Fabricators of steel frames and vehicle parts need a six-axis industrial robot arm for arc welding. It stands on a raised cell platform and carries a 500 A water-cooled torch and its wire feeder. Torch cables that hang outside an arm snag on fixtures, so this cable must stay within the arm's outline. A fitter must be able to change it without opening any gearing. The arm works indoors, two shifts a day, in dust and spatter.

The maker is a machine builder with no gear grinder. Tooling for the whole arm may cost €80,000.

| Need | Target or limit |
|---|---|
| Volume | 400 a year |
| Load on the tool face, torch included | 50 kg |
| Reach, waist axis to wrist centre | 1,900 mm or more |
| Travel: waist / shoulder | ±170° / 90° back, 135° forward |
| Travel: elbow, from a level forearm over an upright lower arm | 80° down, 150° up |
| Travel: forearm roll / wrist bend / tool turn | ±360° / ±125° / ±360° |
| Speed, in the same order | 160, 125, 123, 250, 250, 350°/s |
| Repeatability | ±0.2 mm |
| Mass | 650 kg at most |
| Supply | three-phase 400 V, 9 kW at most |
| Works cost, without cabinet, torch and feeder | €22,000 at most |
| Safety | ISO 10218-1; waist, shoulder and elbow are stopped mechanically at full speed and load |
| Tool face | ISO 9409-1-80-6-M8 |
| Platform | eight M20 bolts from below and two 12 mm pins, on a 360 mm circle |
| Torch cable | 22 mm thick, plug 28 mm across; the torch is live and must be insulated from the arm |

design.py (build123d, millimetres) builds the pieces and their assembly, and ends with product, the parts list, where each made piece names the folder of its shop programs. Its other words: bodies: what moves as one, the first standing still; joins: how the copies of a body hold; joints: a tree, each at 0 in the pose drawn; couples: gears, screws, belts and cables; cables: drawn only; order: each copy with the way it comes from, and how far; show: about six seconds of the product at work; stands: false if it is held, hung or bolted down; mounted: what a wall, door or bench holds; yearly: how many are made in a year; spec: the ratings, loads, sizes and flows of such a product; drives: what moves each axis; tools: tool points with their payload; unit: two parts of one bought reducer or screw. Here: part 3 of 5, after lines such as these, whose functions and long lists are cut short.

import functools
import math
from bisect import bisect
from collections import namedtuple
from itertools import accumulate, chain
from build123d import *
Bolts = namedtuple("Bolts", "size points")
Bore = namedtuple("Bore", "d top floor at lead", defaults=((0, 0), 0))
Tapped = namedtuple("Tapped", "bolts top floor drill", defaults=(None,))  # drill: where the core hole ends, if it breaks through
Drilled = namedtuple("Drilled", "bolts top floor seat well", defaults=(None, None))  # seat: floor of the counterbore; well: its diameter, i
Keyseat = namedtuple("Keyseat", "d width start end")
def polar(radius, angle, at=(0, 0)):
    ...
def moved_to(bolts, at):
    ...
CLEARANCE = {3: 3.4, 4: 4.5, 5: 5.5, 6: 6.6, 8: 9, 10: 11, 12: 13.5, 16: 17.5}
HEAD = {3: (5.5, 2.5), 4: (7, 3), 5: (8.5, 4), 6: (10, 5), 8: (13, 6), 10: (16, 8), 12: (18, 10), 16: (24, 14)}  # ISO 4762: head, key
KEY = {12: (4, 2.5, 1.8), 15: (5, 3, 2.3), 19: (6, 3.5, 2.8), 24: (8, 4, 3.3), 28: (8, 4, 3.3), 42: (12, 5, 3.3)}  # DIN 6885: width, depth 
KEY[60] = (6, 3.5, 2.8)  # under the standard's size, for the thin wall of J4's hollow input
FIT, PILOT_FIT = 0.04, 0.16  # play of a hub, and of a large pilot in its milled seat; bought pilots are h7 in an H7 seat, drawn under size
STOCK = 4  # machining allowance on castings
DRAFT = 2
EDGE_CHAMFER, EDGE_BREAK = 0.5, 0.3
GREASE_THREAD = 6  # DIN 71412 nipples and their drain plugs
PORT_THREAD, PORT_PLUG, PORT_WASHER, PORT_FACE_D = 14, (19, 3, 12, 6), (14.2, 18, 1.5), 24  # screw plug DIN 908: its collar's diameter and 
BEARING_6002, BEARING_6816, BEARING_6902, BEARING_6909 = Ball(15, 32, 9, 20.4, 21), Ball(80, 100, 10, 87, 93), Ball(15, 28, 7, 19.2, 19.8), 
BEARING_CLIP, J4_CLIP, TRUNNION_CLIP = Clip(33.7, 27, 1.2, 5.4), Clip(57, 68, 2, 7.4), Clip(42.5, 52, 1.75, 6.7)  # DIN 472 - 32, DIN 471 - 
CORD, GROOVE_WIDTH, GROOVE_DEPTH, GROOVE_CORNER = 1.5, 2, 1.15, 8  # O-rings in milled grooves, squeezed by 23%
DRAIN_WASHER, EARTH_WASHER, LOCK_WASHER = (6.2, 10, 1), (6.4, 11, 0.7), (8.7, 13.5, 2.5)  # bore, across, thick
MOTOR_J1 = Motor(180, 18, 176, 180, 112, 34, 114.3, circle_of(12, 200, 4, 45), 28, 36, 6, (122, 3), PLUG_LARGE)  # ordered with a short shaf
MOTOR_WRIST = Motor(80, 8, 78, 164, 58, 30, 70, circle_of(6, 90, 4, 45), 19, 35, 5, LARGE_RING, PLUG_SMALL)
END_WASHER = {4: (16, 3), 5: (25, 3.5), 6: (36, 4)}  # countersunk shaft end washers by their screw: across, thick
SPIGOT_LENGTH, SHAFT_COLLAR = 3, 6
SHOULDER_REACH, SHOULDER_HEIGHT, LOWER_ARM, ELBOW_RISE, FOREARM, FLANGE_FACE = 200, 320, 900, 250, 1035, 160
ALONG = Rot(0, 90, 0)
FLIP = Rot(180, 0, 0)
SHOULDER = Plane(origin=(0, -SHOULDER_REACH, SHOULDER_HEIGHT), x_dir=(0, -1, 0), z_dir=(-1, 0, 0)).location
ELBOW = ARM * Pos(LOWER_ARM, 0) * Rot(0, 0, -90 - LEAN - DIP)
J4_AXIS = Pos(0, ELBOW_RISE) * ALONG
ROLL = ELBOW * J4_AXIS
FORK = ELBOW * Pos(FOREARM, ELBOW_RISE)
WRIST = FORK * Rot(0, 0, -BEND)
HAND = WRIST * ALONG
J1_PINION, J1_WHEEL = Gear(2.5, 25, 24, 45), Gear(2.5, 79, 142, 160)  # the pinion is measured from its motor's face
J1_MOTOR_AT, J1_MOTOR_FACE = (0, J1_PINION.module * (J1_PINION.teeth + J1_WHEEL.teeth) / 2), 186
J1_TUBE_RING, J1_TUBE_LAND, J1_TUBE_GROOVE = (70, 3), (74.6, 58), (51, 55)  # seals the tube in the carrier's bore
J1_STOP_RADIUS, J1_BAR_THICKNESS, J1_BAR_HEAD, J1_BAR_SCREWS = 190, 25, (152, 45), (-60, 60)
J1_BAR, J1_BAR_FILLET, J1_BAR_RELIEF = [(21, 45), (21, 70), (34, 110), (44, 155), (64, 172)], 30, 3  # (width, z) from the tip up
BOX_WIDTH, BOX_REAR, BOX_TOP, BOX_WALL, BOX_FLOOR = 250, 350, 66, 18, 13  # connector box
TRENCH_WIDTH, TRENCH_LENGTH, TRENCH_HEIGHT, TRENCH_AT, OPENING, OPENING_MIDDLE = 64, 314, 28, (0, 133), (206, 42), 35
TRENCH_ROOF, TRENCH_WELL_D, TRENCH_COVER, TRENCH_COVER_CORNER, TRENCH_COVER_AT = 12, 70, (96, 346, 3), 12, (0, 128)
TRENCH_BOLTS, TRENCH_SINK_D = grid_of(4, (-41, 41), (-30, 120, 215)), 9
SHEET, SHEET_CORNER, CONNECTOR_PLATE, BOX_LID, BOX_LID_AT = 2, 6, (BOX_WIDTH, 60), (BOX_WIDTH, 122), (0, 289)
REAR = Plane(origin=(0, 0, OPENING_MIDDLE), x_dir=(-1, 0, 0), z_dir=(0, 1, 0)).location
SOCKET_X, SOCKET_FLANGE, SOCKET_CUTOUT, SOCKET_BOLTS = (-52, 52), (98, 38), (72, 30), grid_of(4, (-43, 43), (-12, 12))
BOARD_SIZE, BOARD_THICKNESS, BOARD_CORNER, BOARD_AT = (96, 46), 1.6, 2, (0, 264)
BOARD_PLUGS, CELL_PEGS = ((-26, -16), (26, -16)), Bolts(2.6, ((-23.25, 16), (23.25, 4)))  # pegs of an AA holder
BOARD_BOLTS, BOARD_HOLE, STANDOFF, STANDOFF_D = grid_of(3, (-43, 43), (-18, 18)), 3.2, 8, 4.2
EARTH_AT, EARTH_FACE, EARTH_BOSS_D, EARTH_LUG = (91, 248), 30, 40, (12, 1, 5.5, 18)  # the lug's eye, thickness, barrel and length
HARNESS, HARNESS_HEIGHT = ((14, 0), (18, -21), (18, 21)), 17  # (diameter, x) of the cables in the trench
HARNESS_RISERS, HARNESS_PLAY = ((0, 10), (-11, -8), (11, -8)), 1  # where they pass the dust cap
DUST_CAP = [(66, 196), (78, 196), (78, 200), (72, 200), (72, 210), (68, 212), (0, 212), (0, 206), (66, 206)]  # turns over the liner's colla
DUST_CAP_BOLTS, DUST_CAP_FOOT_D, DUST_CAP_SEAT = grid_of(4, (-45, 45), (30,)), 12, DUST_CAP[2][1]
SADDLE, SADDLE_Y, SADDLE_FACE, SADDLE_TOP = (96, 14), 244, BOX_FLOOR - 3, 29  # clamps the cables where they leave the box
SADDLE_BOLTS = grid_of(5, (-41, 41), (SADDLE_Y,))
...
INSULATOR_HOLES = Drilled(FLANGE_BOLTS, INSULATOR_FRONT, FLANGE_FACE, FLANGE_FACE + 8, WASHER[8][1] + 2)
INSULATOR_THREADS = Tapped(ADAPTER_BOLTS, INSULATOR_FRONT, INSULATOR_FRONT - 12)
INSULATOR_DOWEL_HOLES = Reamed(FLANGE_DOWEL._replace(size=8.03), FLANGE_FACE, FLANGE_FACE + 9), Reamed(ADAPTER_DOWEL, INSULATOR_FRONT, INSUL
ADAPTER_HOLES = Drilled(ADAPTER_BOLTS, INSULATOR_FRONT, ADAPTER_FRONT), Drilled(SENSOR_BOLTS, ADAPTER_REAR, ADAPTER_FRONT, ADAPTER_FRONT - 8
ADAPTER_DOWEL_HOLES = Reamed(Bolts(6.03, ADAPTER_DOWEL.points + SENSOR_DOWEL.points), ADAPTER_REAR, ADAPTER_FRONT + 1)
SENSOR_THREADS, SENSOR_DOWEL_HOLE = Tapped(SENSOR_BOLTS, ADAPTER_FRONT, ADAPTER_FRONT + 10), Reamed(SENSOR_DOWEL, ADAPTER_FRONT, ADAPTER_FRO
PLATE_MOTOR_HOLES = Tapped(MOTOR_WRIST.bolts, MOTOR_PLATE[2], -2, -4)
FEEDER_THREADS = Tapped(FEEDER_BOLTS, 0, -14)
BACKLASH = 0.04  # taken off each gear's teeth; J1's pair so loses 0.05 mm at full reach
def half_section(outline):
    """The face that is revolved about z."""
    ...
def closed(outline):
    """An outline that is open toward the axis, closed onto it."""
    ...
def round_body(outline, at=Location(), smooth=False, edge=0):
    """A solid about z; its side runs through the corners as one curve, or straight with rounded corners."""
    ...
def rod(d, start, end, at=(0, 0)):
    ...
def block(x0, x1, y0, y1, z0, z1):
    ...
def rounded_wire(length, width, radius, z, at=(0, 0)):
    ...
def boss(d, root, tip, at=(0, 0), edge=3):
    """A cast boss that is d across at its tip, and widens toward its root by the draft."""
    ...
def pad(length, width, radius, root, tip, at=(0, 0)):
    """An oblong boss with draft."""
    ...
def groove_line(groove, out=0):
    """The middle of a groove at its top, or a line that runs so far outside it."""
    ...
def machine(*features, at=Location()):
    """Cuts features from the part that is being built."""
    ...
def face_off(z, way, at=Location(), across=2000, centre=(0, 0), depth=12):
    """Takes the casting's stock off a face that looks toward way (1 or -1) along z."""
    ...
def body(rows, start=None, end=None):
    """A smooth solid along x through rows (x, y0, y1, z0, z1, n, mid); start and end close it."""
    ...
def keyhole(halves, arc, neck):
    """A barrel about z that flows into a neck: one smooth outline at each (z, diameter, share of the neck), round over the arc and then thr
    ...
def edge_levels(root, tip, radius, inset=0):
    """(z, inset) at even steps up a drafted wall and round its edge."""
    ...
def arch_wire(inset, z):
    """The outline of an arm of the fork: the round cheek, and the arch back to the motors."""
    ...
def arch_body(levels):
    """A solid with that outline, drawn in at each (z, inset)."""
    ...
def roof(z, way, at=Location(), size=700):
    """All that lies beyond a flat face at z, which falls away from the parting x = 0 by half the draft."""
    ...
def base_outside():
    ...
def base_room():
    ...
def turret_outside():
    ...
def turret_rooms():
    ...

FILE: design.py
@functools.cache
def lower_arm_outside():
    with BuildPart() as arm:
        add(body(ARM_ROWS, **ARM_ENDS))
        for x, across, _ in ARM_HUBS:
            add(boss(across - 6, ARM_MID - 8, ARM_RIM - STOCK, (x, 0)))
        add(boss(STOP.lug, ARM_MID - 36, J3.seat + LUG_GAP, J3_LUG_AT, 6))
        add(round_body(J3_LUG_ROOT, Pos(*J3_LUG_AT)))
        add(Solid.make_loft([rounded_wire(*level, (J2_STOP_RADIUS, 0)) for level in J2_LUG], ruled=True).moved(Rot(0, 0, J2_LUG_ANGLE)))
        for at in WINDOW_AT:
            add(boss(WINDOW_D + 10, WINDOW_FACE + 14, WINDOW_FACE - 3, at))
        for at, z in zip(CLAMP_AT, CLAMP_FACE):
            add(pad(30, 48, 12, ARM_MID + 10, z + 2.5, at))
    return arm.part


@functools.cache
def lower_arm_rooms():
    hollow = body(ARM_ROOM_ROWS, start=(20, "flat"), end=(16, "flat")).fuse(*(boss(WINDOW_D - 9, ARM_MID - 20, WINDOW_FACE - 40, at) for at in WINDOW_AT))
    backing = boss(J2_LUG_BACKING[0], J2.face, J2_LUG_BACKING[1], polar(J2_STOP_RADIUS, J2_LUG_ANGLE), 6)
    return [hollow - backing, *(boss(pocket - 8, 312, ARM_FLOOR + STOCK, (x, 0), 4) for x, _, pocket in ARM_HUBS)]


def gear_case_wire(z):
    """The outline of J4's gear case: round about the wheel, with a square ear for the motor."""
    with BuildSketch() as case:
        Circle(GEAR_CASE_D / 2)
        with Locations((J4_MOTOR_AT[0] - 30, J4_MOTOR_AT[1])):
            Trapezoid(MOTOR_EAR + 8, MOTOR_EAR + 60, 90 - DRAFT, rotation=-90)
        fillet(case.vertices().filter_by(lambda v: v.X > GEAR_CASE_D / 2), 14)
        fillet(case.vertices().filter_by(lambda v: abs(math.hypot(v.X, v.Y) - GEAR_CASE_D / 2) < 0.01 and v.X > 0), 20)
    return case.face().outer_wire().moved(Pos(0, 0, z))


@functools.cache
def elbow_outside():
    with BuildPart() as elbow:
        add(keyhole(ELBOW_BARREL, ELBOW_ARC, ELBOW_NECK))
        add(round_body([*ROLL_BARREL[:1], (ROLL_BARREL[1][0], ROLL_BARREL[1][1] - 1), (100, ROLL_BARREL[1][1] + 1)], J4_AXIS))
        case = Solid.extrude(Face(gear_case_wire(GEAR_CASE_REAR - 10)), (0, 0, 80))
        add((case - roof(J4_MOTOR_FACE + 6, 1) - roof(GEAR_CASE_REAR - 5.5, -1)).moved(J4_AXIS))
        add(Solid.make_loft([rounded_wire(40 - 2 * by, 68 - 2 * by, 8, z, (BRACKET_PAD + 16, 0)) for z, by in ((-16, 0.6), (0, 0), (80, 2.8))], ruled=True))
        add(pad(*JUNCTION_PAD, 6, 70, JUNCTION_Z[0] + STOCK, (JUNCTION_PAD[0] / 2 - 1, ELBOW_RISE)))
    return elbow.part


@functools.cache
def elbow_rooms():
    rear = GEAR_CASE_REAR - 10
    gears = round_body([(GEAR_ROOM_D, rear), (GEAR_ROOM_D - 2, GEAR_ROOM_FLOOR), (GEAR_WEB[0], GEAR_ROOM_FLOOR), GEAR_WEB, (164, GEAR_WEB[1]), (164, 4), (142, 14), (142, J4.seat + STOCK + 6)], edge=3)
    barrel = round_body(ELBOW_ROOM, edge=4).fuse(*(boss(d, ELBOW_LOBE_Z[0], ELBOW_LOBE_Z[1], at, 12) for at, d in ELBOW_LOBES))
    return [barrel, gears.moved(J4_AXIS)]


@functools.cache
def tube_outside():
    rear, front = TUBE_FRONT - TUBE_FLANGE, TUBE_FRONT
    flange = round_body([(FORK_FLANGE_D + 6, rear - 10), (FORK_FLANGE_D + 6, front + 10)]) - roof(rear - STOCK - 1, -1) - roof(front + STOCK, 1)
    return round_body(TUBE_OUTSIDE, smooth=True).fuse(flange) - roof(TUBE_RIM - STOCK, -1)


@functools.cache
def fork_outside():
    """The fork with the gap between its arms still filled."""
    with BuildPart() as fork:
        for side in (1, -1):
            add(arch_body([(side * z, inset) for z, inset in HUMP]))
        add(body(THROAT_ROWS))
        add(round_body([(100, FORK_TIP - STOCK), (FORK_SPIGOT_D + 8, FORK_TIP - STOCK + 1), (FORK_SPIGOT_D + 12, FORK_REAR - STOCK), (FORK_FLANGE_D, FORK_REAR - STOCK + 1), (FORK_FLANGE_D, FORK_REAR + 22), (150, FORK_REAR + 36)], ALONG))
    return fork.part


@functools.cache
def fork_rooms():
    """The gap between the arms, the room for motors and cables, and the two belt channels."""
    crotch = Face(Wire.make_polygon([(x, -125, z) for x, z in ((CROTCH, 0), (CROTCH + 4, FORK_GAP), (125, FORK_GAP), (125, -FORK_GAP), (CROTCH + 4, -FORK_GAP))]))
    gap = Solid.extrude(crotch.fillet_2d(CROTCH_RADIUS, [v for v in crotch.vertices() if v.X < 0 and v.Z]), (0, 330, 0))
    with BuildPart() as room:
        add(arch_body([(-FORK_ROOM, 7), (FORK_ROOM, 7)]) & block(FORK_REAR, CROTCH - CROTCH_WALL, -100, 200, -100, 100))
        add(body(THROAT_ROOM))
        add(rod(CABLE_PORT[0], CROTCH - 30, CROTCH + 5, (0, CABLE_PORT[1])).moved(ALONG))
        for side, at in SIDES:
            add(pad(*MOTOR_OPENING, 8, side * 70, side * (FORK_SIDE - 2), (at[0] + SLIDE_MIDDLE, at[1])))
            add(pad(*HAND_HOLES[side][:3], side * 70, side * (FORK_SIDE - 2), HAND_HOLES[side][3]))
        add(block(FORK_TIP - 3, FORK_TIP + 16, CONNECTOR_LEDGE, 70, -50, 50), mode=Mode.SUBTRACT)
    channels = [arch_body([(side * CHANNEL_FLOOR, FORK_RIM + 1), (side * (FORK_SIDE + 8), FORK_RIM)]).fuse(boss(HUB_D - 2 * STOCK - 2, side * FORK_SIDE, side * (FORK_GAP - 4), edge=1)) for side in (1, -1)]
    return [gap, room.part, *channels]


@functools.cache
def cover_outside():
    return arch_body(edge_levels(COVER_RIM - 3, COVER_FACE, COVER_EDGE, 0.5))


@functools.cache
def cover_room():
    return arch_body([(COVER_RIM - 4, FORK_RIM), (COVER_CEILING, FORK_RIM + 2)])

@functools.cache
def wrist_outside():
    big, small = EAR_INSIDE
    with BuildPart() as wrist:
        barrel = round_body([(WRIST_D - 44, WRIST_REAR - 8), (WRIST_D - 44, WRIST_REAR), (WRIST_D - 12, WRIST_REAR + 12), (WRIST_D, WRIST_REAR + 32), (WRIST_D, WRIST_FRONT + 8)])
        add((barrel - roof(WRIST_REAR - 1, -1) - roof(WRIST_FRONT + STOCK, 1)).moved(ALONG * Rot(0, 0, 90)))
        for d, inner, way in ((BIG_EAR_D, big, 1), (SMALL_EAR_D, small, -1)):
            ear = round_body([(d - 30, inner - 5 * way), (d, inner + 10 * way), (d, way * (EAR_FACE + 8))])
            add((ear - roof(inner - way, -way) - roof(way * (EAR_FACE + STOCK), way)).moved(Rot(0, 0, 90)))
        add(rod(50, 20, WRIST_REAR + 30, (J6_OFFSET + 3, 0)).moved(ALONG))
    return wrist.part


@functools.cache
def wrist_rooms():
    pocket = round_body([(134, EAR_FACE + 10), (134, J5.seat + 3)])
    mitre = round_body([(54, -EAR_FACE - 10), (54, -29)])
    gears = round_body([(48, WRIST_FRONT + 10), (48, GEAR_FLOOR + 3), (38, GEAR_FLOOR + 3), (38, BELL_SHOULDER + 3)]).fuse(rod(38, GEAR_FLOOR + 3, WRIST_FRONT + 10, (J6_OFFSET - 2, 0))).moved(ALONG)
    return [pocket, mitre, gears]


# ------------------------------------------------------------------ made pieces: castings


def make_base():
    with BuildPart() as base:
        add(base_outside())
        add(base_room(), mode=Mode.SUBTRACT)
        face_off(0, -1)
        face_off(BOX_REAR, 1, REAR)
        machine(BASE_BOSS_FACE, BASE_SEAT, BASE_TUBE_SEAT, BASE_LID_FACE, ANCHORS, BASE_CARRIER_HOLES, BASE_TUBE_HOLES, BASE_LID_HOLES)
        machine(BASE_SADDLE_POCKET, BASE_SADDLE_HOLES, BASE_EARTH_FACE, BASE_EARTH_HOLE, BASE_DOWELS, BASE_NOTCH)
        machine(BASE_COVER_RECESS, BASE_COVER_HOLES, BASE_CARRIER_DOWEL, BASE_DRAIN_SHAFT)
        machine(BASE_DRAIN_FACE, BASE_DRAIN, at=BASE_SIDE)
        machine(BASE_OPENING, BASE_PLATE_HOLES, at=REAR)
    return base.part


def make_turret():
    with BuildPart() as turret:
        add(turret_outside())
        add(turret_rooms(), mode=Mode.SUBTRACT)
        machine(TURRET_RIM_FACE, TURRET_J1_FACE, TURRET_J1_SEAT, TURRET_J1_BEARING, TURRET_SEAL_SEAT, TURRET_J1_HOLES, TURRET_J1_NOTCH)
        machine(TURRET_PAD_FACE, *TURRET_CLAMP_FACES, TURRET_J1_MOTOR_SEAT, TURRET_J1_MOTOR_HOLES, TURRET_J1_GREASE, *TURRET_CLAMP_HOLES, *TURRET_EYE_SEATS, *TURRET_EYE_HOLES)
        machine(TURRET_BAR_FACE, TURRET_BAR_SLOT, TURRET_BAR_SEAT, TURRET_BAR_EXIT, TURRET_BAR_HOLES, TURRET_PILLAR_FACE, TURRET_PILLAR_HOLE, TURRET_CAP_HOLES)
        machine(TURRET_J2_FACE, TURRET_J2_SEAT, TURRET_J2_HOLES, TURRET_POST_FACE, TURRET_POST_SEAT, TURRET_J2_NOTCH, at=SHOULDER)
        machine(TURRET_J2_MOTOR_FACE, TURRET_J2_MOTOR_SEAT, TURRET_J2_MOTOR_HOLES, TURRET_J2_GREASE, at=SHOULDER)
    return turret.part


def make_lower_arm():
    with BuildPart() as arm:
        add(lower_arm_outside())
        add(pad(80, ARM_GATE[0], 8, ARM_MID, ARM_MID - ARM_GATE[1], (ARM_ROWS[0][0], 0)) & block(ARM_ROWS[0][0], 0, -50, 50, 0, ARM_MID))
        add(lower_arm_rooms(), mode=Mode.SUBTRACT)
        machine(*ARM_RIM_FACES, ARM_J2_SEAT, ARM_J3_SEAT, *ARM_WINDOW_FACES, *ARM_WINDOW_SEATS, *ARM_NOTCHES)
        machine(ARM_J2_FLOOR, ARM_J3_FLOOR, ARM_J2_HOLES, ARM_J3_HOLES, *ARM_CLAMP_FACES, *ARM_CLAMP_HOLES, ARM_DRAINS)
    return arm.part


def make_elbow_housing():
    with BuildPart() as elbow:
        add(elbow_outside())
        add(elbow_rooms(), mode=Mode.SUBTRACT)
        machine(*ELBOW_J3_FACES, ELBOW_J3_SEAT, ELBOW_J3_HOLES, *chain(*ELBOW_J3_STOPS), ELBOW_J3_NOTCH, ELBOW_JUNCTION_FACE, ELBOW_JUNCTION_HOLES)
        machine(ELBOW_J3_MOTOR_FACE, ELBOW_J3_MOTOR_SEAT, ELBOW_J3_MOTOR_HOLES, ELBOW_J3_GREASE, ELBOW_CLAMP_FACE, ELBOW_CLAMP_HOLES)
        machine(ELBOW_J4_FACE, ELBOW_J4_SEAT, ELBOW_J4_HOLES, ELBOW_J4_MOTOR_FACE, ELBOW_J4_MOTOR_SEAT, ELBOW_J4_MOTOR_HOLES, ELBOW_J4_NOTCH, at=J4_AXIS)
        machine(*ELBOW_COVER_FACES, ELBOW_BRACKET_FACE, ELBOW_PINION_ROOM, ELBOW_IDLER_SEAT, ELBOW_IDLER_RELIEF, ELBOW_COVER_HOLES, ELBOW_COVER_DOWELS, ELBOW_BRACKET_HOLES, at=J4_AXIS)
    return elbow.part


def make_forearm_tube():
    rear = TUBE_FRONT - TUBE_FLANGE
    with BuildPart() as tube:
        add(tube_outside())
        add(round_body(TUBE_ROOM), mode=Mode.SUBTRACT)
        face_off(TUBE_RIM, -1)
        face_off(TUBE_FRONT, 1)
        flange_stock = [(TUBE_SHOULDER_D, rear - 6), (300, rear - 6), (300, TUBE_FRONT), *TUBE_FLANGE_RIM, (TUBE_SHOULDER_D, rear)]
        revolve(half_section(flange_stock), Axis.Z, mode=Mode.SUBTRACT)
        revolve(half_section([*TUBE_RIM_CHAMFER, (TUBE_RIM_CHAMFER[1][0], TUBE_RIM)]), Axis.Z, mode=Mode.SUBTRACT)
        machine(TUBE_J4_SEAT, TUBE_SEAL_SEAT, TUBE_OPENING, TUBE_SCREW_SEAT, TUBE_J4_HOLES, TUBE_NOTCH, TUBE_FORK_SEAT, TUBE_FORK_HOLES, TUBE_DOWEL_HOLE)
        machine(TUBE_DRAIN_FACE, TUBE_DRAIN, at=TUBE_UNDERSIDE)
    return tube.part


def make_fork():
    spigot = FORK_SPIGOT_D - PILOT_FIT
    with BuildPart() as fork:
        add(fork_outside())
        for room in fork_rooms():
            add(room, mode=Mode.SUBTRACT)
        rear_stock = [(0, FORK_TIP - 10), (300, FORK_TIP - 10), (300, FORK_REAR), (spigot, FORK_REAR), (spigot, FORK_TIP), (0, FORK_TIP)]
        revolve(half_section(rear_stock).moved(ALONG), Axis.X, mode=Mode.SUBTRACT)
        machine(FORK_TUBE_HOLES, FORK_DOWEL_HOLE, FORK_CONNECTOR_HOLES, at=ALONG)
        for side, features in FORK_SIDE_FEATURES.items():
            face_off(side * FORK_SIDE, side)
            machine(*features)
        machine(FORK_GAUGE_HOLE)
    return fork.part


@functools.cache
def make_right_cover():
    with BuildPart() as cover:
        add(cover_outside())
        add(cover_room(), mode=Mode.SUBTRACT)
        face_off(COVER_RIM, -1)
        machine(CAP_SEAT, CAP_WELL, CAP_HOLES, COVER_HOLES)
    return cover.part


def make_left_cover():
    right = make_right_cover()
    with BuildPart() as cover:
        add(right.mirror(Plane.XY))
    return cover.part


def make_wrist_housing():
    with BuildPart() as wrist:
        add(wrist_outside())
        add(wrist_rooms(), mode=Mode.SUBTRACT)
        face_off(EAR_FACE, 1)
        face_off(-EAR_FACE, -1)
        face_off(WRIST_FRONT, 1, ALONG)
        machine(WRIST_J5_SEAT, WRIST_J5_HOLES, WRIST_BEARING_SEAT, WRIST_RETAINER_HOLES, WRIST_MITRE_ROOM, WRIST_J5_NOTCH)
        machine(WRIST_J6_SEAT, *WRIST_GEAR_ROOMS, WRIST_GROOVE, WRIST_SEAL_SEAT, WRIST_BELL_SEAT, WRIST_CABLE_HOLE, at=ALONG)
        machine(WRIST_SHAFT_SEAT, WRIST_SHAFT_HOLE, WRIST_CLIP_GROOVE, WRIST_J6_HOLES, WRIST_J6_NOTCH, at=ALONG)
        machine(WRIST_PORT_FACE, WRIST_PORT, at=WRIST_UNDERSIDE)
    return wrist.part


def make_gear_cover():
    outline = Face(gear_case_wire(GEAR_CASE_REAR))
    with BuildPart() as cover:
        extrude(outline, LID_THICKNESS, dir=(0, 0, -1))
        chamfer(cover.faces().filter_by(Axis.Z).edges(), EDGE_CHAMFER)
        machine(LID_IDLER_SEAT, LID_IDLER_RELIEF, LID_OPENING, LID_TUBE_HOLES, LID_GROOVE, LID_HOLES, LID_DOWEL_HOLES, LID_GREASE)
    return cover.part


# ------------------------------------------------------------------ made pieces: turned, and gears


def turned_section(piece):
    return half_section([*piece.outside, *piece.bore[::-1]] if piece.bore else closed(piece.outside))


def flank(module, teeth):
    """(radius, half the tooth's angle) from root to tip of a 20 degree involute."""
    pitch, pressure = module * teeth / 2, math.radians(20)
    base, root, tip = pitch * math.cos(pressure), pitch - 1.25 * module, pitch + module
    half = (math.pi / 2 - BACKLASH / module) / teeth + math.tan(pressure) - pressure
    roll = lambda r: math.tan(a := math.acos(min(base / r, 1))) - a
    return [(r, half - roll(r)) for r in (root + (tip - root) * k / 4 for k in range(5))]


def tooth_gaps(gear):
    """The sketch of all that the hob takes away; a tooth stands on +x."""
    side, step, edges = flank(gear.module, gear.teeth), 360 / gear.teeth, []
    for k in range(gear.teeth):
        rising = [Vector(*polar(r, k * step - math.degrees(a)), gear.start) for r, a in side]
        falling = [Vector(*polar(r, k * step + math.degrees(a)), gear.start) for r, a in side[::-1]]
        onward = Vector(*polar(side[0][0], (k + 1) * step - math.degrees(side[0][1])), gear.start)
        edges += [Edge.make_three_point_arc(*rising[::2]), Edge.make_line(rising[-1], falling[0]), Edge.make_three_point_arc(*falling[::2]), Edge.make_line(falling[-1], onward)]
    return Face(Wire.make_circle(side[-1][0] + 2, Plane.XY.offset(gear.start)), [Wire(edges)])


def keyway(d, start, end):
    """The slot for a DIN 6885 key in a hub of bore d, on +x."""
    width, _, depth = KEY[d]
    return block(0, d / 2 + depth, -width / 2, width / 2, start, end)


def key_body(seat, height):
    """A round-ended key, or its seat, rising by height from the seat's floor on +x."""
    width, depth, _ = KEY[seat.d]
    face = Face(rounded_wire(seat.end - seat.start, width, width / 2 - 0.001, seat.d / 2 - depth, (-(seat.start + seat.end) / 2, 0)))
    return Solid.extrude(face, (0, 0, height)).moved(ALONG)


def turned_part(piece, *holes):
    with BuildPart() as part:
        revolve(turned_section(piece), Axis.Z)
        machine(*holes)
    return part.part


def gear_part(blank, gear, *holes, keyed=None):
    with BuildPart() as part:
        revolve(turned_section(blank), Axis.Z)
        extrude(tooth_gaps(gear), gear.end - gear.start, dir=(0, 0, 1), mode=Mode.SUBTRACT)
        if keyed:
            add(keyway(keyed, blank.bore[0][1], blank.bore[-1][1]), mode=Mode.SUBTRACT)
        machine(*holes)
    return part.part


def sealed_tube(piece, ring, groove, holes):
    """A cable tube with a groove for its O-ring, and holes in its flange."""
    with BuildPart() as tube:
        revolve(turned_section(piece), Axis.Z)
        revolve(half_section([(d, z) for d, way in ((ring[0], 1), (ring[0] + 3 * ring[1], -1)) for z in groove[::way]]), Axis.Z, mode=Mode.SUBTRACT)
        machine(holes)
    return tube.part


def make_j1_cable_tube():
    return sealed_tube(J1_TUBE, J1_TUBE_RING, J1_TUBE_GROOVE, J1_TUBE_HOLES)


def make_j1_liner():
    return turned_part(J1_LINER)


def make_j4_cable_tube():
    blank = sealed_tube(J4_TUBE, J4_TUBE_RING, J4_TUBE_GROOVE, J4_TUBE_HOLES)
    with BuildPart() as tube:
        add(blank)
        machine(J4_TUBE_SIDE_HOLE, at=STEM_SCREW_AT)
    return tube.part


def make_j6_cable_tube():
    return turned_part(J6_CABLE_TUBE)


def make_j6_liner():
    return turned_part(J6_LINER)


def make_bell_mouth():
    mouth, throat = (BELL_MOUTH / 2, BELL_REAR), (TORCH_WAY / 2, BELL_THROAT)
    with BuildPart() as bell:
        revolve(turned_section(BELL), Axis.Z)
        with BuildSketch(Plane.XZ):
            with BuildLine():
                TangentArc(throat, mouth, tangent=(0, -1))
                Polyline(mouth, (0, BELL_REAR), (0, BELL_THROAT), throat)
            make_face()
        revolve(axis=Axis.Z, mode=Mode.SUBTRACT)
    return bell.part

def make_j1_wheel():
    return gear_part(J1_WHEEL_BLANK, J1_WHEEL, J1_WHEEL_HOLES)


def make_j1_pinion():
    return gear_part(J1_PINION_BLANK, J1_PINION, keyed=MOTOR_J1.shaft)


def make_j4_wheel():
    return gear_part(J4_WHEEL_BLANK, J4_WHEEL, keyed=J4_KEYSEAT.d)


def make_j4_idler():
    return gear_part(J4_IDLER_BLANK, J4_IDLER)


def make_j4_pinion():
    return gear_part(J4_PINION_BLANK, J4_PINION, keyed=MOTOR_WRIST.shaft)


def make_j6_wheel():
    return gear_part(J6_WHEEL_BLANK, J6_WHEEL)


def make_j6_pinion():
    return gear_part(J6_PINION_BLANK, J6_PINION, keyed=BEARING_6002.bore)


def make_j5_hub():
    return turned_part(J5_HUB, HUB_HOLES, HUB_OUTPUT_HOLES)


def make_trunnion():
    with BuildPart() as trunnion:
        revolve(turned_section(TRUNNION), Axis.Z)
        revolve(half_section([(d, z) for d, way in ((TRUNNION_CLIP.groove, 1), (TRUNNION_CLIP.free_edge, -1)) for z in TRUNNION_GROOVE[::way]]), Axis.Z, mode=Mode.SUBTRACT)
        machine(TRUNNION_HOLES, *TRUNNION_ACCESS, TRUNNION_NOTCH)
    return trunnion.part


def make_wrist_shaft():
    with BuildPart() as shaft:
        revolve(turned_section(WRIST_SHAFT), Axis.Z)
        for seat in SHAFT_KEYSEATS:
            add(key_body(seat, seat.d), mode=Mode.SUBTRACT)
        machine(SHAFT_END_HOLE, SHAFT_NOSE_HOLE)
    return shaft.part


def make_bearing_spacer():
    return turned_part(BEARING_SPACER)


def make_stop_pin():
    return turned_part(stop_blank(STOP), stop_hole(STOP))


def make_j2_stop_cup():
    return turned_part(J2_CUP)


def make_j2_stop_post():
    with BuildPart() as post:
        revolve(turned_section(J2_POST), Axis.Z)
        machine(POST_FACE, POST_HOLE, at=ALONG)
    return post.part


def make_j2_stop_pillar():
    return turned_part(J2_PILLAR, PILLAR_HOLE)


def make_wrist_ring():
    return turned_part(WRIST_RING, RING_HOLES)


def make_tool_flange():
    return turned_part(TOOL_FLANGE, FLANGE_OUTPUT_HOLES, FLANGE_TOOL_HOLES, FLANGE_DOWEL_HOLE, FLANGE_NOTCH)


def make_insulating_flange():
    return turned_part(INSULATOR, INSULATOR_HOLES, INSULATOR_THREADS, *INSULATOR_DOWEL_HOLES)


def make_torch_adapter():
    return turned_part(TORCH_ADAPTER, *ADAPTER_HOLES, ADAPTER_DOWEL_HOLES)


def make_cheek_cap():
    return turned_part(CHEEK_CAP, CAP_THREADS)


# ------------------------------------------------------------------ made pieces: sheet and board


def holes_in_sketch(bolts, d=None):
    with Locations(*bolts.points):
        Circle((d or CLEARANCE[bolts.size]) / 2, mode=Mode.SUBTRACT)


def make_connector_plate():
    with BuildPart() as plate:
        with BuildSketch():
            RectangleRounded(*CONNECTOR_PLATE, SHEET_CORNER)
            holes_in_sketch(BASE_PLATE_HOLES.bolts)
            for x in SOCKET_X:
                holes_in_sketch(moved_to(SOCKET_BOLTS, (x, 0)))
                with Locations((x, 0)):
                    RectangleRounded(*SOCKET_CUTOUT, SHEET, mode=Mode.SUBTRACT)
        extrude(amount=SHEET)
    return plate.part


def make_box_lid():
    with BuildPart() as lid:
        with BuildSketch():
            with Locations(BOX_LID_AT):
                RectangleRounded(*BOX_LID, SHEET_CORNER)
            holes_in_sketch(BASE_LID_HOLES.bolts)
            holes_in_sketch(moved_to(BOARD_BOLTS, BOARD_AT), STANDOFF_D)
        extrude(amount=SHEET)
    return lid.part


def make_j1_stop_bar():
    (span, height), shank, waist = J1_BAR_HEAD, J1_BAR[-1][0], J1_BAR[-2][1]
    side = [(width / 2, z) for width, z in (*J1_BAR, (shank, J1_MOTOR_FACE), (span, J1_MOTOR_FACE), (span, J1_MOTOR_FACE + height))]
    with BuildPart() as bar:
        with BuildSketch() as outline:
            Polygon(*side, *((-x, z) for x, z in side[::-1]), align=None)
            fillet(outline.vertices().filter_by(lambda v: abs(v.Y - waist) < 0.01), J1_BAR_FILLET)
            with Locations(*((way * (shank / 2 + J1_BAR_RELIEF), J1_MOTOR_FACE) for way in (1, -1))):
                Circle(J1_BAR_RELIEF, mode=Mode.SUBTRACT)
        extrude(amount=J1_BAR_THICKNESS)
        machine(BAR_HOLES, at=BAR_TOP)
    return bar.part


def make_trench_cover():
    length, width, thickness = TRENCH_COVER
    with BuildPart() as cover:
        with BuildSketch():
            with Locations(TRENCH_COVER_AT):
                RectangleRounded(length, width, TRENCH_COVER_CORNER)
        extrude(amount=thickness)
        with Locations(*(Pos(*at) * FLIP for at in TRENCH_BOLTS.points)):
            CounterSinkHole(CLEARANCE[TRENCH_BOLTS.size] / 2, TRENCH_SINK_D / 2, counter_sink_angle=90)
    return cover.part


def make_bearing_retainer():
    with BuildPart() as retainer:
        with BuildSketch():
            Circle(SMALL_EAR_D / 2)
            Circle(RETAINER_BORE / 2, mode=Mode.SUBTRACT)
        extrude(amount=RETAINER_THICKNESS)
        with Locations(*((*at, RETAINER_THICKNESS) for at in RETAINER_BOLTS.points)):
            CounterSinkHole(CLEARANCE[RETAINER_BOLTS.size] / 2, RETAINER_SINK_D / 2, counter_sink_angle=90)
    return retainer.part


def make_cover_gasket():
    with BuildPart() as gasket:
        with BuildSketch():
            for inset, mode in ((GASKET_INSET, Mode.ADD), (FORK_RIM, Mode.SUBTRACT)):
                cheek, arch = arch_wire(inset, 0).edges().sort_by(SortBy.LENGTH)
                points = [arch @ (k / 2 / GASKET_ARCS) for k in range(2 * GASKET_ARCS + 1)]
                add(Face(Wire([*(Edge.make_three_point_arc(*points[2 * k : 2 * k + 3]) for k in range(GASKET_ARCS)), cheek])), mode=mode)
            holes_in_sketch(SIDE_BOLTS)
        extrude(amount=GASKET)
    return gasket.part


def make_battery_board():
    with BuildPart() as board:
        with BuildSketch():
            RectangleRounded(*BOARD_SIZE, BOARD_CORNER)
            holes_in_sketch(BOARD_BOLTS, BOARD_HOLE)
            holes_in_sketch(CELL_PEGS, CELL_PEGS.size)
        extrude(amount=BOARD_THICKNESS)
    return board.part


def make_motor_plate():
    length, width, thickness = MOTOR_PLATE
    with BuildPart() as plate:
        with BuildSketch():
            RectangleRounded(length, width, MOTOR_PLATE_CORNER)
            Circle(MOTOR_PLATE_BORE / 2, mode=Mode.SUBTRACT)
            holes_in_sketch(PLATE_HOOK, PLATE_HOOK.size)
            with Locations(*moved_to(MOTOR_PLATE_BOLTS, (-SLIDE_MIDDLE, 0)).points):
                SlotCenterToCenter(BELT_SLACK + BELT_TAKE_UP, MOTOR_PLATE_SLOT, mode=Mode.SUBTRACT)
        extrude(amount=thickness)
        machine(PLATE_MOTOR_HOLES)
    return plate.part


def make_feeder_bracket():
    t, r = BRACKET_SHEET, BRACKET_RADIUS
    centre = (BRACKET_PAD - t - r, SHELF - t - r)
    with BuildPart() as bracket:
        with BuildSketch(Plane.XY.offset(BRACKET_LEG[0])):
            with Locations(centre):
                Circle(r + t)
                Circle(r, mode=Mode.SUBTRACT)
                Rectangle(r + t, r + t, align=Align.MIN, mode=Mode.INTERSECT)
            Polygon((BRACKET_PAD - t, BRACKET_FOOT), (BRACKET_PAD, BRACKET_FOOT), (BRACKET_PAD, centre[1]), (BRACKET_PAD - t, centre[1]), align=None)
            Polygon((SHELF_X[1], SHELF - t), (centre[0], SHELF - t), (centre[0], SHELF), (SHELF_X[1], SHELF), align=None)
        extrude(amount=BRACKET_LEG[1] - BRACKET_LEG[0])
        fillet(bracket.edges().filter_by(Axis.X).group_by(Axis.Y)[0], SHELF_CORNER)
        with BuildSketch(Plane.XZ.offset(-SHELF)):
            with Locations((sum(SHELF_X) / 2, sum(SHELF_Z) / 2)):
                RectangleRounded(SHELF_X[1] - SHELF_X[0], SHELF_Z[1] - SHELF_Z[0], SHELF_CORNER)
            holes_in_sketch(FEEDER_BOLTS)
        extrude(amount=t)
        machine(Drilled(BRACKET_BOLTS, BRACKET_PAD, BRACKET_PAD - t), at=J4_AXIS)
    return bracket.part


# ------------------------------------------------------------------ made pieces: plastic guides and caps


def make_dust_cap():
    brim, top = DUST_CAP[0][1], max(z for _, z in DUST_CAP)
    with BuildPart() as cap:
        with BuildSketch(Plane.XY.offset(brim)):
            for at in DUST_CAP_BOLTS.points:
                SlotCenterPoint(Vector(at) / 2, at, DUST_CAP_FOOT_D)
            Circle(DUST_CAP[0][0] / 2, mode=Mode.SUBTRACT)
        extrude(amount=DUST_CAP_SEAT - brim)
        revolve(half_section(DUST_CAP), Axis.Z)
        add([rod(DUST_CAP_FOOT_D, J1_MOTOR_FACE, brim, at) for at in DUST_CAP_BOLTS.points])
        machine(Drilled(DUST_CAP_BOLTS, DUST_CAP_SEAT, J1_MOTOR_FACE), *(Bore(d + HARNESS_PLAY, top, brim, at, 1) for (d, _), at in zip(HARNESS, HARNESS_RISERS)))
    return cap.part


def make_j4_liner():
    (rear, front), bore = STEM_Z, STEM_D - 2 * MANDREL_WALL
    with BuildPart() as liner:
        revolve(half_section([(bore + 2, rear), (STEM_D, rear), (STEM_D, front), (bore + 2, front), (bore, front - 2), (bore, rear + 2)]), Axis.Z)
        machine(STEM_WINDOW, at=STEM_SIDE)
        machine(STEM_DIMPLE, at=STEM_SCREW_AT)
    return liner.part


def make_coil_mandrel():
    blank = turned_part(DRUM)
    with BuildPart() as mandrel:
        add(blank)
        machine(STEM_WINDOW, at=STEM_SIDE)
        machine(DRUM_FLAT, DRUM_HOLES, at=ON_MANDREL)
    return mandrel.part


def make_guide_tube():
    """In the fork's frame: a socket on the J4 axis, a gentle S, and a nose with a collar behind the grommet."""
    (socket, depth), (start, end), rise = GUIDE_SOCKET, GUIDE_BEND, CABLE_PORT[1]
    floor, collar, outside = STEM_Z[1] + 2 - FOREARM, CROTCH - CROTCH_WALL - GROMMET_LIP, socket + 2 * MANDREL_WALL
    rear = [(socket + 2, floor - depth), (outside, floor - depth), (outside, floor + 2), (GUIDE_D, start), (GUIDE_BORE, start), (GUIDE_BORE + 4, floor), (socket, floor), (socket, floor - depth + 2)]
    nose = [(GUIDE_BORE, end), (GUIDE_D, end), (GUIDE_D + 6, collar - 2), (GUIDE_D + 6, collar), (GUIDE_D, collar), (GUIDE_D, GUIDE_NOSE), (GUIDE_BORE + 3, GUIDE_NOSE), (GUIDE_BORE, GUIDE_NOSE - 5)]
    with BuildPart() as guide:
        with BuildLine() as path:
            first = TangentArc((start, 0), ((start + end) / 2, rise / 2), tangent=(1, 0))
            TangentArc(first @ 1, (end, rise), tangent=first % 1)
        with BuildSketch(Plane.YZ.offset(start)):
            Circle(GUIDE_D / 2)
            Circle(GUIDE_BORE / 2, mode=Mode.SUBTRACT)
        sweep(path=path.wire())
        revolve(half_section(rear).moved(ALONG), Axis.X)
        revolve(half_section(nose).moved(Pos(0, rise) * ALONG), Axis((0, rise, 0), (1, 0, 0)))
    return guide.part


# ------------------------------------------------------------------ bought parts


def ring_part(outline):
    with BuildPart() as part:
        revolve(half_section(outline), Axis.Z)
    return part.part


def sleeve(bore, outside, length):
    return ring_part([(bore, 0), (outside, 0), (outside, length), (bore, length)])


def hex_socket(across, top, depth):
    with BuildSketch(Plane.XY.offset(top)) as socket:
        RegularPolygon(across / 2, 6, major_radius=False)
    extrude(socket.sketch, depth, dir=(0, 0, -1), mode=Mode.SUBTRACT)


@functools.cache
def make_cap_screw(size, length):
    head, key = HEAD[size]
    with BuildPart() as screw:
        revolve(half_section(closed([(size - 0.8, -length), (size, 0.4 - length), (size, 0), (head, 0), (head, 0.9 * size), (head - 0.2 * size, size)])), Axis.Z)
        hex_socket(key, size, 0.55 * size)
    return screw.part


@functools.cache
def make_sunk_screw(size, length):
    with BuildPart() as screw:
        revolve(half_section(closed([(size - 0.8, -length), (size, 0.4 - length), (size, -0.62 * size), (2.24 * size, 0)])), Axis.Z)
        hex_socket(size - 2, 0, 0.38 * size)
    return screw.part


@functools.cache
def make_set_screw(size, length):
    with BuildPart() as screw:
        revolve(half_section(closed([(size - 0.9, -length), (size, 0.5 - length), (size, 0)])), Axis.Z)
        hex_socket(size / 2, 0, size / 2)
    return screw.part


def make_end_washer(size):
    across, thick = END_WASHER[size]
    return ring_part([(size + 0.5, 0), (across, 0), (across, thick), (2.24 * size, thick), (size + 0.5, thick - 0.62 * size + 0.25)])


def make_dowel(d, length):
    return ring_part(closed([(0.8 * d, 0), (d, 0.1 * d), (d, length - 0.1 * d), (0.8 * d, length)]))


def make_key(seat):
    with BuildPart() as key:
        add(key_body(seat, seat.width))
    return key.part


def make_o_ring(bore, cord):
    with BuildPart() as ring:
        Torus((bore + cord) / 2, cord / 2)
    return ring.part


def make_lip_seal(shaft, outside, width):
    """DIN 3760; its lip is drawn on the shaft."""
    return ring_part([(shaft + 3, 0), (outside, 0), (outside, width), (outside - 3, width), (outside - 3, 1.5), (shaft + 5, 1.5), (shaft + 4, width - 1), (shaft, width - 1), (shaft, width - 3)])


def make_bearing(ball):
    # The balls are drawn as one bead on the inner ring, which runs in the outer ring's race
    radius, bead = (ball.inner + ball.outer) / 4, (ball.outer - ball.inner) / 4 + 0.9
    with BuildPart() as inner:
        add(sleeve(ball.bore, ball.inner, ball.width))
        with Locations((0, 0, ball.width / 2)):
            Torus(radius, bead)
    with BuildPart() as outer:
        add(sleeve(ball.inner + 0.1, ball.outside, ball.width))
        with Locations((0, 0, ball.width / 2)):
            Torus(radius, bead + 0.05, mode=Mode.SUBTRACT)
    return inner.part, outer.part


def make_circlip(clip):
    """As it sits in its groove, with an eyed lug on each side of the gap."""
    eyes = clip.groove / 2 + math.copysign(clip.lug / 2, clip.free_edge - clip.groove)
    with BuildPart() as ring:
        with BuildSketch():
            Circle(max(clip[:2]) / 2)
            Circle(min(clip[:2]) / 2, mode=Mode.SUBTRACT)
            Rectangle(2 * eyes, 5, align=(Align.MIN, Align.CENTER), mode=Mode.SUBTRACT)
            with PolarLocations(eyes, 2, -(half := math.degrees(math.asin((2.6 + clip.lug / 2) / eyes))), 4 * half):
                Circle(clip.lug / 2 - 0.05)
                Circle(1.25, mode=Mode.SUBTRACT)
        extrude(amount=clip.thick)
    return ring.part


def make_laid_ring(groove):
    """An O-ring as it lies in its groove."""
    path = groove_line(groove).moved(Pos(0, 0, (groove.floor - groove.top) / 2))
    with BuildPart() as ring:
        with BuildSketch(Plane(path @ 0, z_dir=path % 0)):
            Circle(CORD / 2)
        sweep(path=path)
    return ring.part


def make_earth_lug():
    eye, thick, barrel, length = EARTH_LUG
    with BuildPart() as lug:
        with BuildSketch():
            Circle(eye / 2)
            Rectangle(length - 6, barrel - 1, align=(Align.MIN, Align.CENTER))
            Circle(EARTH_WASHER[0] / 2, mode=Mode.SUBTRACT)
        extrude(amount=thick)
        add(rod(barrel, length - 9, length, (-barrel / 2, 0)).moved(ALONG))
    return lug.part


def make_saddle():
    # A block clamp for three cables, whose two halves are drawn as one
    with BuildPart() as saddle:
        with BuildSketch(Plane.XY.offset(SADDLE_FACE)):
            with Locations((0, SADDLE_Y)):
                RectangleRounded(*SADDLE, 6)
            holes_in_sketch(SADDLE_BOLTS)
        extrude(amount=SADDLE_TOP - SADDLE_FACE)
        add(block(1 - TRENCH_WIDTH / 2, TRENCH_WIDTH / 2 - 1, SADDLE_Y - SADDLE[1] / 2, SADDLE_Y + SADDLE[1] / 2, SADDLE_FACE - 4, SADDLE_FACE))
        with BuildSketch(Plane.XZ.offset(-SADDLE_Y)):
            for d, x in HARNESS:
                with Locations((x, HARNESS_HEIGHT)):
                    Circle(d / 2)
        extrude(amount=SADDLE[1], both=True, mode=Mode.SUBTRACT)
    return saddle.part


def make_coil_clamp():
    # A block clamp for three cables, whose two halves are drawn as one
    length, width, thick = COIL_CLAMP
    with BuildPart() as clamp:
        with BuildSketch():
            with Locations((-COIL_CLAMP_Z, 0)):
                RectangleRounded(length, width, 1)
        extrude(amount=thick)
        with BuildSketch(Plane.XZ):
            with Locations((-COIL_START, thick / 2)), GridLocations(COIL_SPACING, 0, 3, 1):
                Circle(COIL_CABLE_D / 2)
        extrude(amount=width, both=True, mode=Mode.SUBTRACT)
        machine(Drilled(COIL_CLAMP_BOLTS, thick, 0, thick - COIL_CLAMP_BOLTS.size))
    return clamp.part


def make_wrist_connector():
    # Plug and socket are drawn mated, as one
    *outline, thick = CONNECTOR
    with BuildPart() as connector:
        with BuildSketch():
            with Locations((0, CONNECTOR_Y)):
                RectangleRounded(*outline, 4)
        extrude(amount=-thick)
        machine(CONNECTOR_HOLES)
    return connector.part


def make_screw_plug():
    collar, height, length, key = PORT_PLUG
    with BuildPart() as screw:
        revolve(half_section(closed([(PORT_THREAD - 2, -length), (PORT_THREAD, 1 - length), (PORT_THREAD, 0), (collar, 0), (collar, height)])), Axis.Z)
        hex_socket(key, height, 7)
    return screw.part


def make_wave_spring(ball):
    """For the outer ring of this bearing; z = 0 is the floor of its seat."""
    (width, thick), outer = SPRING_STRIP, ball.outside / 2 - 0.3
    swing = (SPRING_ROOM + 2 * SPRING_BITE - thick) / 2
    rims = [Edge.make_spline([Vector(*polar(radius, a), z - SPRING_BITE + swing + polar(swing, SPRING_WAVES * a)[0]) for a in range(0, 360, 15)], periodic=True)
            for radius, z in ((outer - width, 0), (outer, 0), (outer, thick), (outer - width, thick))]
    with BuildPart() as spring:
        add(Solid(Shell([Face.make_surface_from_curves(a, b) for a, b in zip(rims, [*rims[1:], rims[0]])])))
    return spring.part


def make_grommet():
    """z = 0 is the inside of the crotch's wall."""
    bore, groove, front = GUIDE_D - RUBBER_GRIP, CABLE_PORT[0] + RUBBER_GRIP, GROMMET_GROOVE + GROMMET_LIP
    return ring_part([(bore, -GROMMET_LIP), (CABLE_PORT[0] - 1, -GROMMET_LIP), (GROMMET_BEAD_D, 0), (groove, 0), (groove, GROMMET_GROOVE), (GROMMET_D, GROMMET_GROOVE), (GROMMET_D - 4, front), (bore, front)])


def make_stopper(hole, depth, head, height):
    """A soft plug whose head stands on z = 0."""
    return ring_part(closed([(hole - 1, -depth), (hole + RUBBER_GRIP, 1 - depth), (hole + RUBBER_GRIP, 0), (head, 0), (head - 1, height)]))


def make_grease_nipple():
    with BuildPart() as nipple:
        with BuildSketch():
            RegularPolygon(3.5, 6, major_radius=False)
        extrude(amount=3)
        revolve(half_section(closed([(GREASE_THREAD, -5.5), (GREASE_THREAD, 3), (4.5, 4), (4.5, 6), (6.5, 7.5), (4, 10.5)])), Axis.Z)
    return nipple.part


def make_window_plug():
    return ring_part([(0, -3), (WINDOW_D + 4, -3), (WINDOW_D + 8, 0), (WINDOW_D + 0.4, 0), (WINDOW_D + 0.4, 8), (WINDOW_D - 1, 9), (WINDOW_D - 4, 9), (WINDOW_D - 4, -1), (0, -1)])


def make_clamp(d, ring):
    with BuildPart() as clamp:
        with BuildSketch():
            with Locations((0, 5)):
                RectangleRounded(24, 52, 6)
            holes_in_sketch(CLAMP_BOLTS)
        extrude(amount=6)
        with Locations(Pos(0, *ring) * ALONG):
            Cylinder(d / 2 + 5, 22)
            Cylinder(d / 2 + 0.5, 26, mode=Mode.SUBTRACT)
    return clamp.part


def o_ring_groove(bore, cord, z):
    """The room of a ring that lies with its bore on a spigot's groove."""
    return Solid.revolve(half_section([(bore, z - 0.65 * cord), (bore + 3 * cord, z - 0.65 * cord), (bore + 3 * cord, z + 0.65 * cord), (bore, z + 0.65 * cord)]), 360, Axis.Z)


def face_groove(bore, cord, z, way=1):
    """The section of a ring's groove in a flat face at z that looks toward way."""
    floor = z - way * 0.78 * cord
    return half_section([(bore - 0.2, z), (bore + 2.6 * cord, z), (bore + 2.6 * cord, floor), (bore - 0.2, floor)])

def make_reducer(reducer, output_holes, input_holes=(), keyed=None, seat_ring=None):
    """Case, output and input of a reducer; its discs, teeth and bearings stay undrawn."""
    with BuildPart() as case:
        revolve(half_section(reducer.case), Axis.Z)
        machine(Drilled(reducer.case_bolts, reducer.head, reducer.seat))
        if reducer.o_ring:
            add(o_ring_groove(*reducer.o_ring), mode=Mode.SUBTRACT)
        if seat_ring:
            revolve(face_groove(*seat_ring, reducer.seat, -1), Axis.Z, mode=Mode.SUBTRACT)
    with BuildPart() as output:
        revolve(half_section(reducer.output), Axis.Z)
        machine(*output_holes)
        if reducer.face_ring:
            revolve(face_groove(*reducer.face_ring, reducer.face), Axis.Z, mode=Mode.SUBTRACT)
    with BuildPart() as driven:
        revolve(half_section(reducer.input), Axis.Z)
        machine(*input_holes)
        if keyed:
            add(keyed, mode=Mode.SUBTRACT)
    return case.part, output.part, driven.part


def socket_place(motor):
    """Where the plug's socket stands on the encoder cap, pointing along +x."""
    return Pos(motor.cap / 2 + 2, 0, motor.cap_length / 2 - motor.length) * ALONG


def make_motor(motor):
    """Housing with stator, brake and encoder cap; the shaft leaves the flange along +z."""
    stack, thread = motor.length - motor.cap_length, motor.plug.thread
    with BuildPart() as case:
        with BuildSketch():
            RectangleRounded(motor.flange, motor.flange, motor.flange / 9)
            holes_in_sketch(motor.bolts)
        extrude(amount=-motor.plate)
        for start, end, across in ((motor.plate, 0.68 * stack, motor.body), (0.68 * stack, 0.7 * stack, motor.body - 4), (0.7 * stack, stack, motor.body)):
            with BuildSketch(Plane.XY.offset(-start)):
                RectangleRounded(across, across, across / 4)
                holes_in_sketch(motor.bolts, HEAD[motor.bolts.size][0] + motor.flange / 14)
            extrude(amount=start - end)
        with BuildSketch(Plane.XY.offset(-stack)):
            RectangleRounded(motor.cap, motor.cap, motor.cap / 3)
        extrude(amount=-motor.cap_length)
        fillet(case.faces().sort_by(Axis.Z)[0].edges(), motor.cap / 20)
        add(rod(motor.spigot - (PILOT_FIT if motor.spigot > 100 else FIT), 0, SPIGOT_LENGTH))
        add([rod(thread + 4, -4, 0).moved(socket_place(motor)), rod(thread, 0, 8).moved(socket_place(motor))])
        revolve(face_groove(*motor.o_ring, 0), Axis.Z, mode=Mode.SUBTRACT)
        add(round_body(rotor_outline(motor, 0.1, SPIGOT_LENGTH)), mode=Mode.SUBTRACT)
    return case.part


def rotor_outline(motor, gap, front):
    journal, drum, stack = motor.shaft + 6 + gap, 0.56 * motor.body + 10 * gap, motor.length - motor.cap_length
    return [(journal, -stack - gap), (journal, -0.68 * stack - gap), (drum, -0.68 * stack - gap), (drum, gap - motor.plate), (journal, gap - motor.plate), (journal, front)]


def motor_end_hole(motor):
    return Tapped(Bolts(motor.end_screw, ((0, 0),)), motor.shaft_length, motor.shaft_length - 3 * motor.end_screw)


def make_rotor(motor):
    """Rotor with its keyed shaft."""
    width, sunk, proud = KEY[motor.shaft]
    with BuildPart() as rotor:
        revolve(half_section(closed([*rotor_outline(motor, 0, SHAFT_COLLAR), (motor.shaft - FIT, SHAFT_COLLAR), (motor.shaft - FIT, motor.shaft_length - 1), (motor.shaft - 2, motor.shaft_length)])), Axis.Z)
        add(key_body(Keyseat(motor.shaft, width, SHAFT_COLLAR + 2, motor.shaft_length - 1), sunk + proud - 0.3))
        machine(motor_end_hole(motor))
    return rotor.part


def make_plug(plug):
    thread, _, across, length = plug
    return ring_part([(thread, 0), (across, 0), (across, 0.5 * length), (across - 5, 0.6 * length), (across - 6, length), (0, length), (0, 8), (thread, 8)])


def make_socket():
    """Rectangular panel connector with its shroud; z = 0 is the inside of the plate."""
    with BuildPart() as socket:
        with BuildSketch():
            RectangleRounded(*SOCKET_FLANGE, 5)
            holes_in_sketch(SOCKET_BOLTS, SOCKET_BOLTS.size)
        extrude(amount=-6)
        with BuildSketch(Plane.XY.offset(-18)):
            RectangleRounded(SOCKET_CUTOUT[0] - 1, SOCKET_CUTOUT[1] - 1, 3)
        extrude(amount=44)
        with BuildSketch(Plane.XY.offset(26)):
            RectangleRounded(SOCKET_CUTOUT[0] - 7, SOCKET_CUTOUT[1] - 7, 2)
        extrude(amount=-14, mode=Mode.SUBTRACT)
    return socket.part


def make_pulley(bore, start, edge, end, nose=None):
    """HTD 5M pulley, bored and keyed; the belt lies from edge on. One with a nose is recessed for the hub's neck."""
    low, high = edge - 0.5, edge + BELT_WIDTH + 0.5
    recess, floor = HUB_NECK_D + 2 * NECK_GAP, NECK_TOP - SHAFT_SEAT + NECK_GAP
    first = [(nose, start), (nose, floor), (recess, floor), (recess, low - 2)] if nose else []
    with BuildPart() as pulley:
        revolve(half_section([(bore, start), *first, (PULLEY_FLANGE_D, low - 2), (PULLEY_FLANGE_D, low), (PULLEY_D, low), (PULLEY_D, high), (PULLEY_FLANGE_D, high), (PULLEY_FLANGE_D, high + 2), (34, high + 2), (34, end), (bore, end)]), Axis.Z)
        with BuildSketch(Plane.XY.offset(low)):
            with PolarLocations(PULLEY_D / 2 - 0.6, PULLEY_TEETH):
                Circle(1.55)
        extrude(amount=high - low, mode=Mode.SUBTRACT)
        add(keyway(bore, start, end), mode=Mode.SUBTRACT)
        if not nose:
            add(rod(SET_SCREW, 0, 20, (-PULLEY_SET_SCREW, 0)).moved(ALONG), mode=Mode.SUBTRACT)
    return pulley.part


def make_belt(motor_at):
    # Drawn without its teeth
    span = math.hypot(*motor_at)
    with BuildPart() as belt:
        with BuildSketch():
            with Locations((span / 2, 0)):
                SlotCenterToCenter(span, PULLEY_D + 2 * BELT_THICKNESS)
                SlotCenterToCenter(span, PULLEY_D, mode=Mode.SUBTRACT)
        extrude(amount=BELT_WIDTH)
    return belt.part


def make_mitre_gear():
    """Mitre gear; the apex of its cones is the origin, its hub lies toward +z."""
    cone = MITRE_MODULE * MITRE_TEETH / math.sqrt(2)
    toe, side = 1 - MITRE_FACE / cone, flank(MITRE_MODULE, MITRE_TEETH * math.sqrt(2))
    corners = [(-side[0][0] * side[0][1], side[0][0] - cone - 0.8), *((-r * math.sin(a), r * math.cos(a) - cone) for r, a in side)]
    corners += [(-across, up) for across, up in corners[::-1]]
    on_cone = lambda across, up, scale: Vector((cone + up) / math.sqrt(2), across, (cone - up) / math.sqrt(2)) * scale
    heel, front = on_cone(0, -1.25 * MITRE_MODULE, 1.02), on_cone(0, -1.25 * MITRE_MODULE, toe - 0.02)
    tooth = Solid.make_loft([Wire.make_polygon([on_cone(*corner, scale) for corner in corners]) for scale in (toe, 1)], ruled=True)
    with BuildPart() as gear:
        revolve(half_section([(SHAFT_NOSE, front.Z), (2 * front.X, front.Z), (2 * heel.X, heel.Z), (MITRE_HUB, heel.Z + 2), (MITRE_HUB, MITRE_BACK), (SHAFT_NOSE, MITRE_BACK)]), Axis.Z)
        with PolarLocations(0, MITRE_TEETH):
            add(tooth)
        add([keyway(SHAFT_NOSE, 0, MITRE_BACK), rod(SET_SCREW, 0, 14, (-MITRE_SET_SCREW, 0)).moved(ALONG)], mode=Mode.SUBTRACT)
    return gear.part


SHELF_TOP = Plane.XZ.offset(-SHELF).location  # x along the forearm, y across, z down


def make_feeder():
    """Wire feeder with its door, five inlets behind, and the torch's connector on the J4 axis. Its live drive block is insulated from its case."""
    with BuildPart() as feeder:
        add(block(*FEEDER_X, SHELF, FEEDER_TOP, *FEEDER_Z))
        fillet(feeder.edges().filter_by(Axis.X).group_by(Axis.Y)[-1], 40)
        fillet(feeder.faces().filter_by(Axis.X).edges().filter_by(lambda e: e.center().Y > SHELF + 1), 6)
        add(rod(FEEDER_NOSE[0], FEEDER_X[1], FEEDER_NOSE[1]).moved(J4_AXIS))
        add([rod(d, FEEDER_X[0], FEEDER_X[0] - length, at).moved(J4_AXIS) for d, length, at in FEEDER_INLETS])
        with BuildSketch(Plane.XY.offset(FEEDER_Z[0])):
            with Locations((sum(FEEDER_X) / 2, (SHELF + FEEDER_TOP - 34) / 2)):
                RectangleRounded(FEEDER_X[1] - FEEDER_X[0] - 16, FEEDER_TOP - SHELF - 50, 10)
        extrude(amount=-5)
        machine(FEEDER_THREADS, at=SHELF_TOP)
    return feeder.part


def make_junction_box():
    """Distribution box with the hose's fitting on its side, six glands behind, and two wells for its screws."""
    with BuildPart() as box:
        add(block(*JUNCTION_X, ELBOW_RISE - JUNCTION_WIDTH / 2, ELBOW_RISE + JUNCTION_WIDTH / 2, *JUNCTION_Z))
        fillet(box.edges().filter_by(Axis.Z), 6)
        add(rod(HOSE_D + 10, JUNCTION_Z[1], JUNCTION_Z[1] + JUNCTION_FITTING, JUNCTION_INLET))
        add([rod(GLAND_D, JUNCTION_X[0], JUNCTION_X[0] - GLAND_LENGTH, (-z, y)).moved(ALONG) for y, z in JUNCTION_GLANDS])
        machine(Drilled(JUNCTION_BOLTS, JUNCTION_Z[1], JUNCTION_Z[0], JUNCTION_Z[0] + JUNCTION_FOOT))
    return box.part


NECK_START = TORCH_NUT[-1][1] + TORCH_STRAIGHT
NECK_END = Pos(0, -TORCH_RADIUS, NECK_START) * Rot(TORCH_BEND, 0, 0) * Pos(0, TORCH_RADIUS, 0)


def make_collision_sensor():
    with BuildPart() as sensor:
        revolve(half_section([*SENSOR, (0, SENSOR[-1][1]), (0, SENSOR_SOCKET[1]), SENSOR_SOCKET, (SENSOR_SOCKET[0], SENSOR[0][1])]), Axis.Z)
        machine(SENSOR_THREADS, SENSOR_DOWEL_HOLE)
    return sensor.part


def make_torch_neck():
    with BuildPart() as neck:
        with BuildSketch(Plane.XY.offset(NECK_START)):
            Circle(TORCH_NECK / 2)
        revolve(axis=Axis((0, -TORCH_RADIUS, NECK_START), (1, 0, 0)), revolution_arc=TORCH_BEND)
        add(rod(TORCH_NECK, TORCH_NUT[-1][1], NECK_START))
    return neck.part


def make_gas_nozzle():
    tip = TORCH_NOZZLE[-1][1]
    return ring_part([(0, TORCH_NOZZLE[0][1]), *TORCH_NOZZLE, (17, tip), (17, tip - 40), (8, tip - 40), (6, tip), (0, tip)])


# ------------------------------------------------------------------ where the pieces stand


def up(z):
    return Pos(0, 0, z)


def turn(angle):
    return Rot(0, 0, angle)


def seats(frame, bolts, z, way=1):
    """Places for screws whose heads bear at z and look toward way."""
    return [frame * Pos(*point, z) * (FLIP if way < 0 else Location()) for point in bolts.points]


def in_groove(ring, z=0, way=1):
    """The place of an O-ring in the groove of a flat face."""
    return up(z - way * 0.39 * ring[1])


J1_GEAR = turn(90)
J1_MOTOR = Pos(*J1_MOTOR_AT, J1_MOTOR_FACE) * FLIP
J1_ROTOR = J1_MOTOR * turn(-90)
J2_MOTOR = SHOULDER * up(J2_MOTOR_FACE) * turn(180)
J3_MOTOR = ELBOW * up(J3_MOTOR_FACE) * turn(180)
J4_GEAR = ROLL * turn(J4_MOTOR_ANGLE)
IDLER = J4_GEAR * Pos(J4_IDLER_RADIUS, 0)
J4_MOTOR = ROLL * Pos(*J4_MOTOR_AT, J4_MOTOR_FACE) * turn(-90) * FLIP
J4_ROTOR = J4_MOTOR * turn(-90 - J4_MOTOR_ANGLE)
J5_PLATE, J6_PLATE = FORK * Pos(*J5_MOTOR_AT, FORK_WEB), FORK * Pos(*J6_MOTOR_AT, -FORK_WEB) * FLIP
J5_MOTOR, J6_MOTOR = J5_PLATE * turn(-90), J6_PLATE * turn(180)
J5_ROTOR, J6_ROTOR = J5_PLATE * turn(90), J6_PLATE * turn(-90)
J5_SHAFT = FORK * up(SHAFT_SEAT)
CROSS_SHAFT = WRIST * FLIP * up(SHAFT_SEAT) * turn(180 / J6_PINION.teeth)
PINION_SHAFT = HAND * Pos(J6_OFFSET, 0, PINION_SHAFT_SEAT) * turn(180 / J6_PINION.teeth)
SHAFTS = (J5_SHAFT, CROSS_SHAFT, PINION_SHAFT)
MITRES = [shaft * up(-PINION_SHAFT_SEAT) for shaft in SHAFTS[1:]]
TRUNNION_AT = WRIST * FLIP
CAPS = [FORK * up(CAP_SEAT.floor), FORK * FLIP * up(CAP_SEAT.floor)]
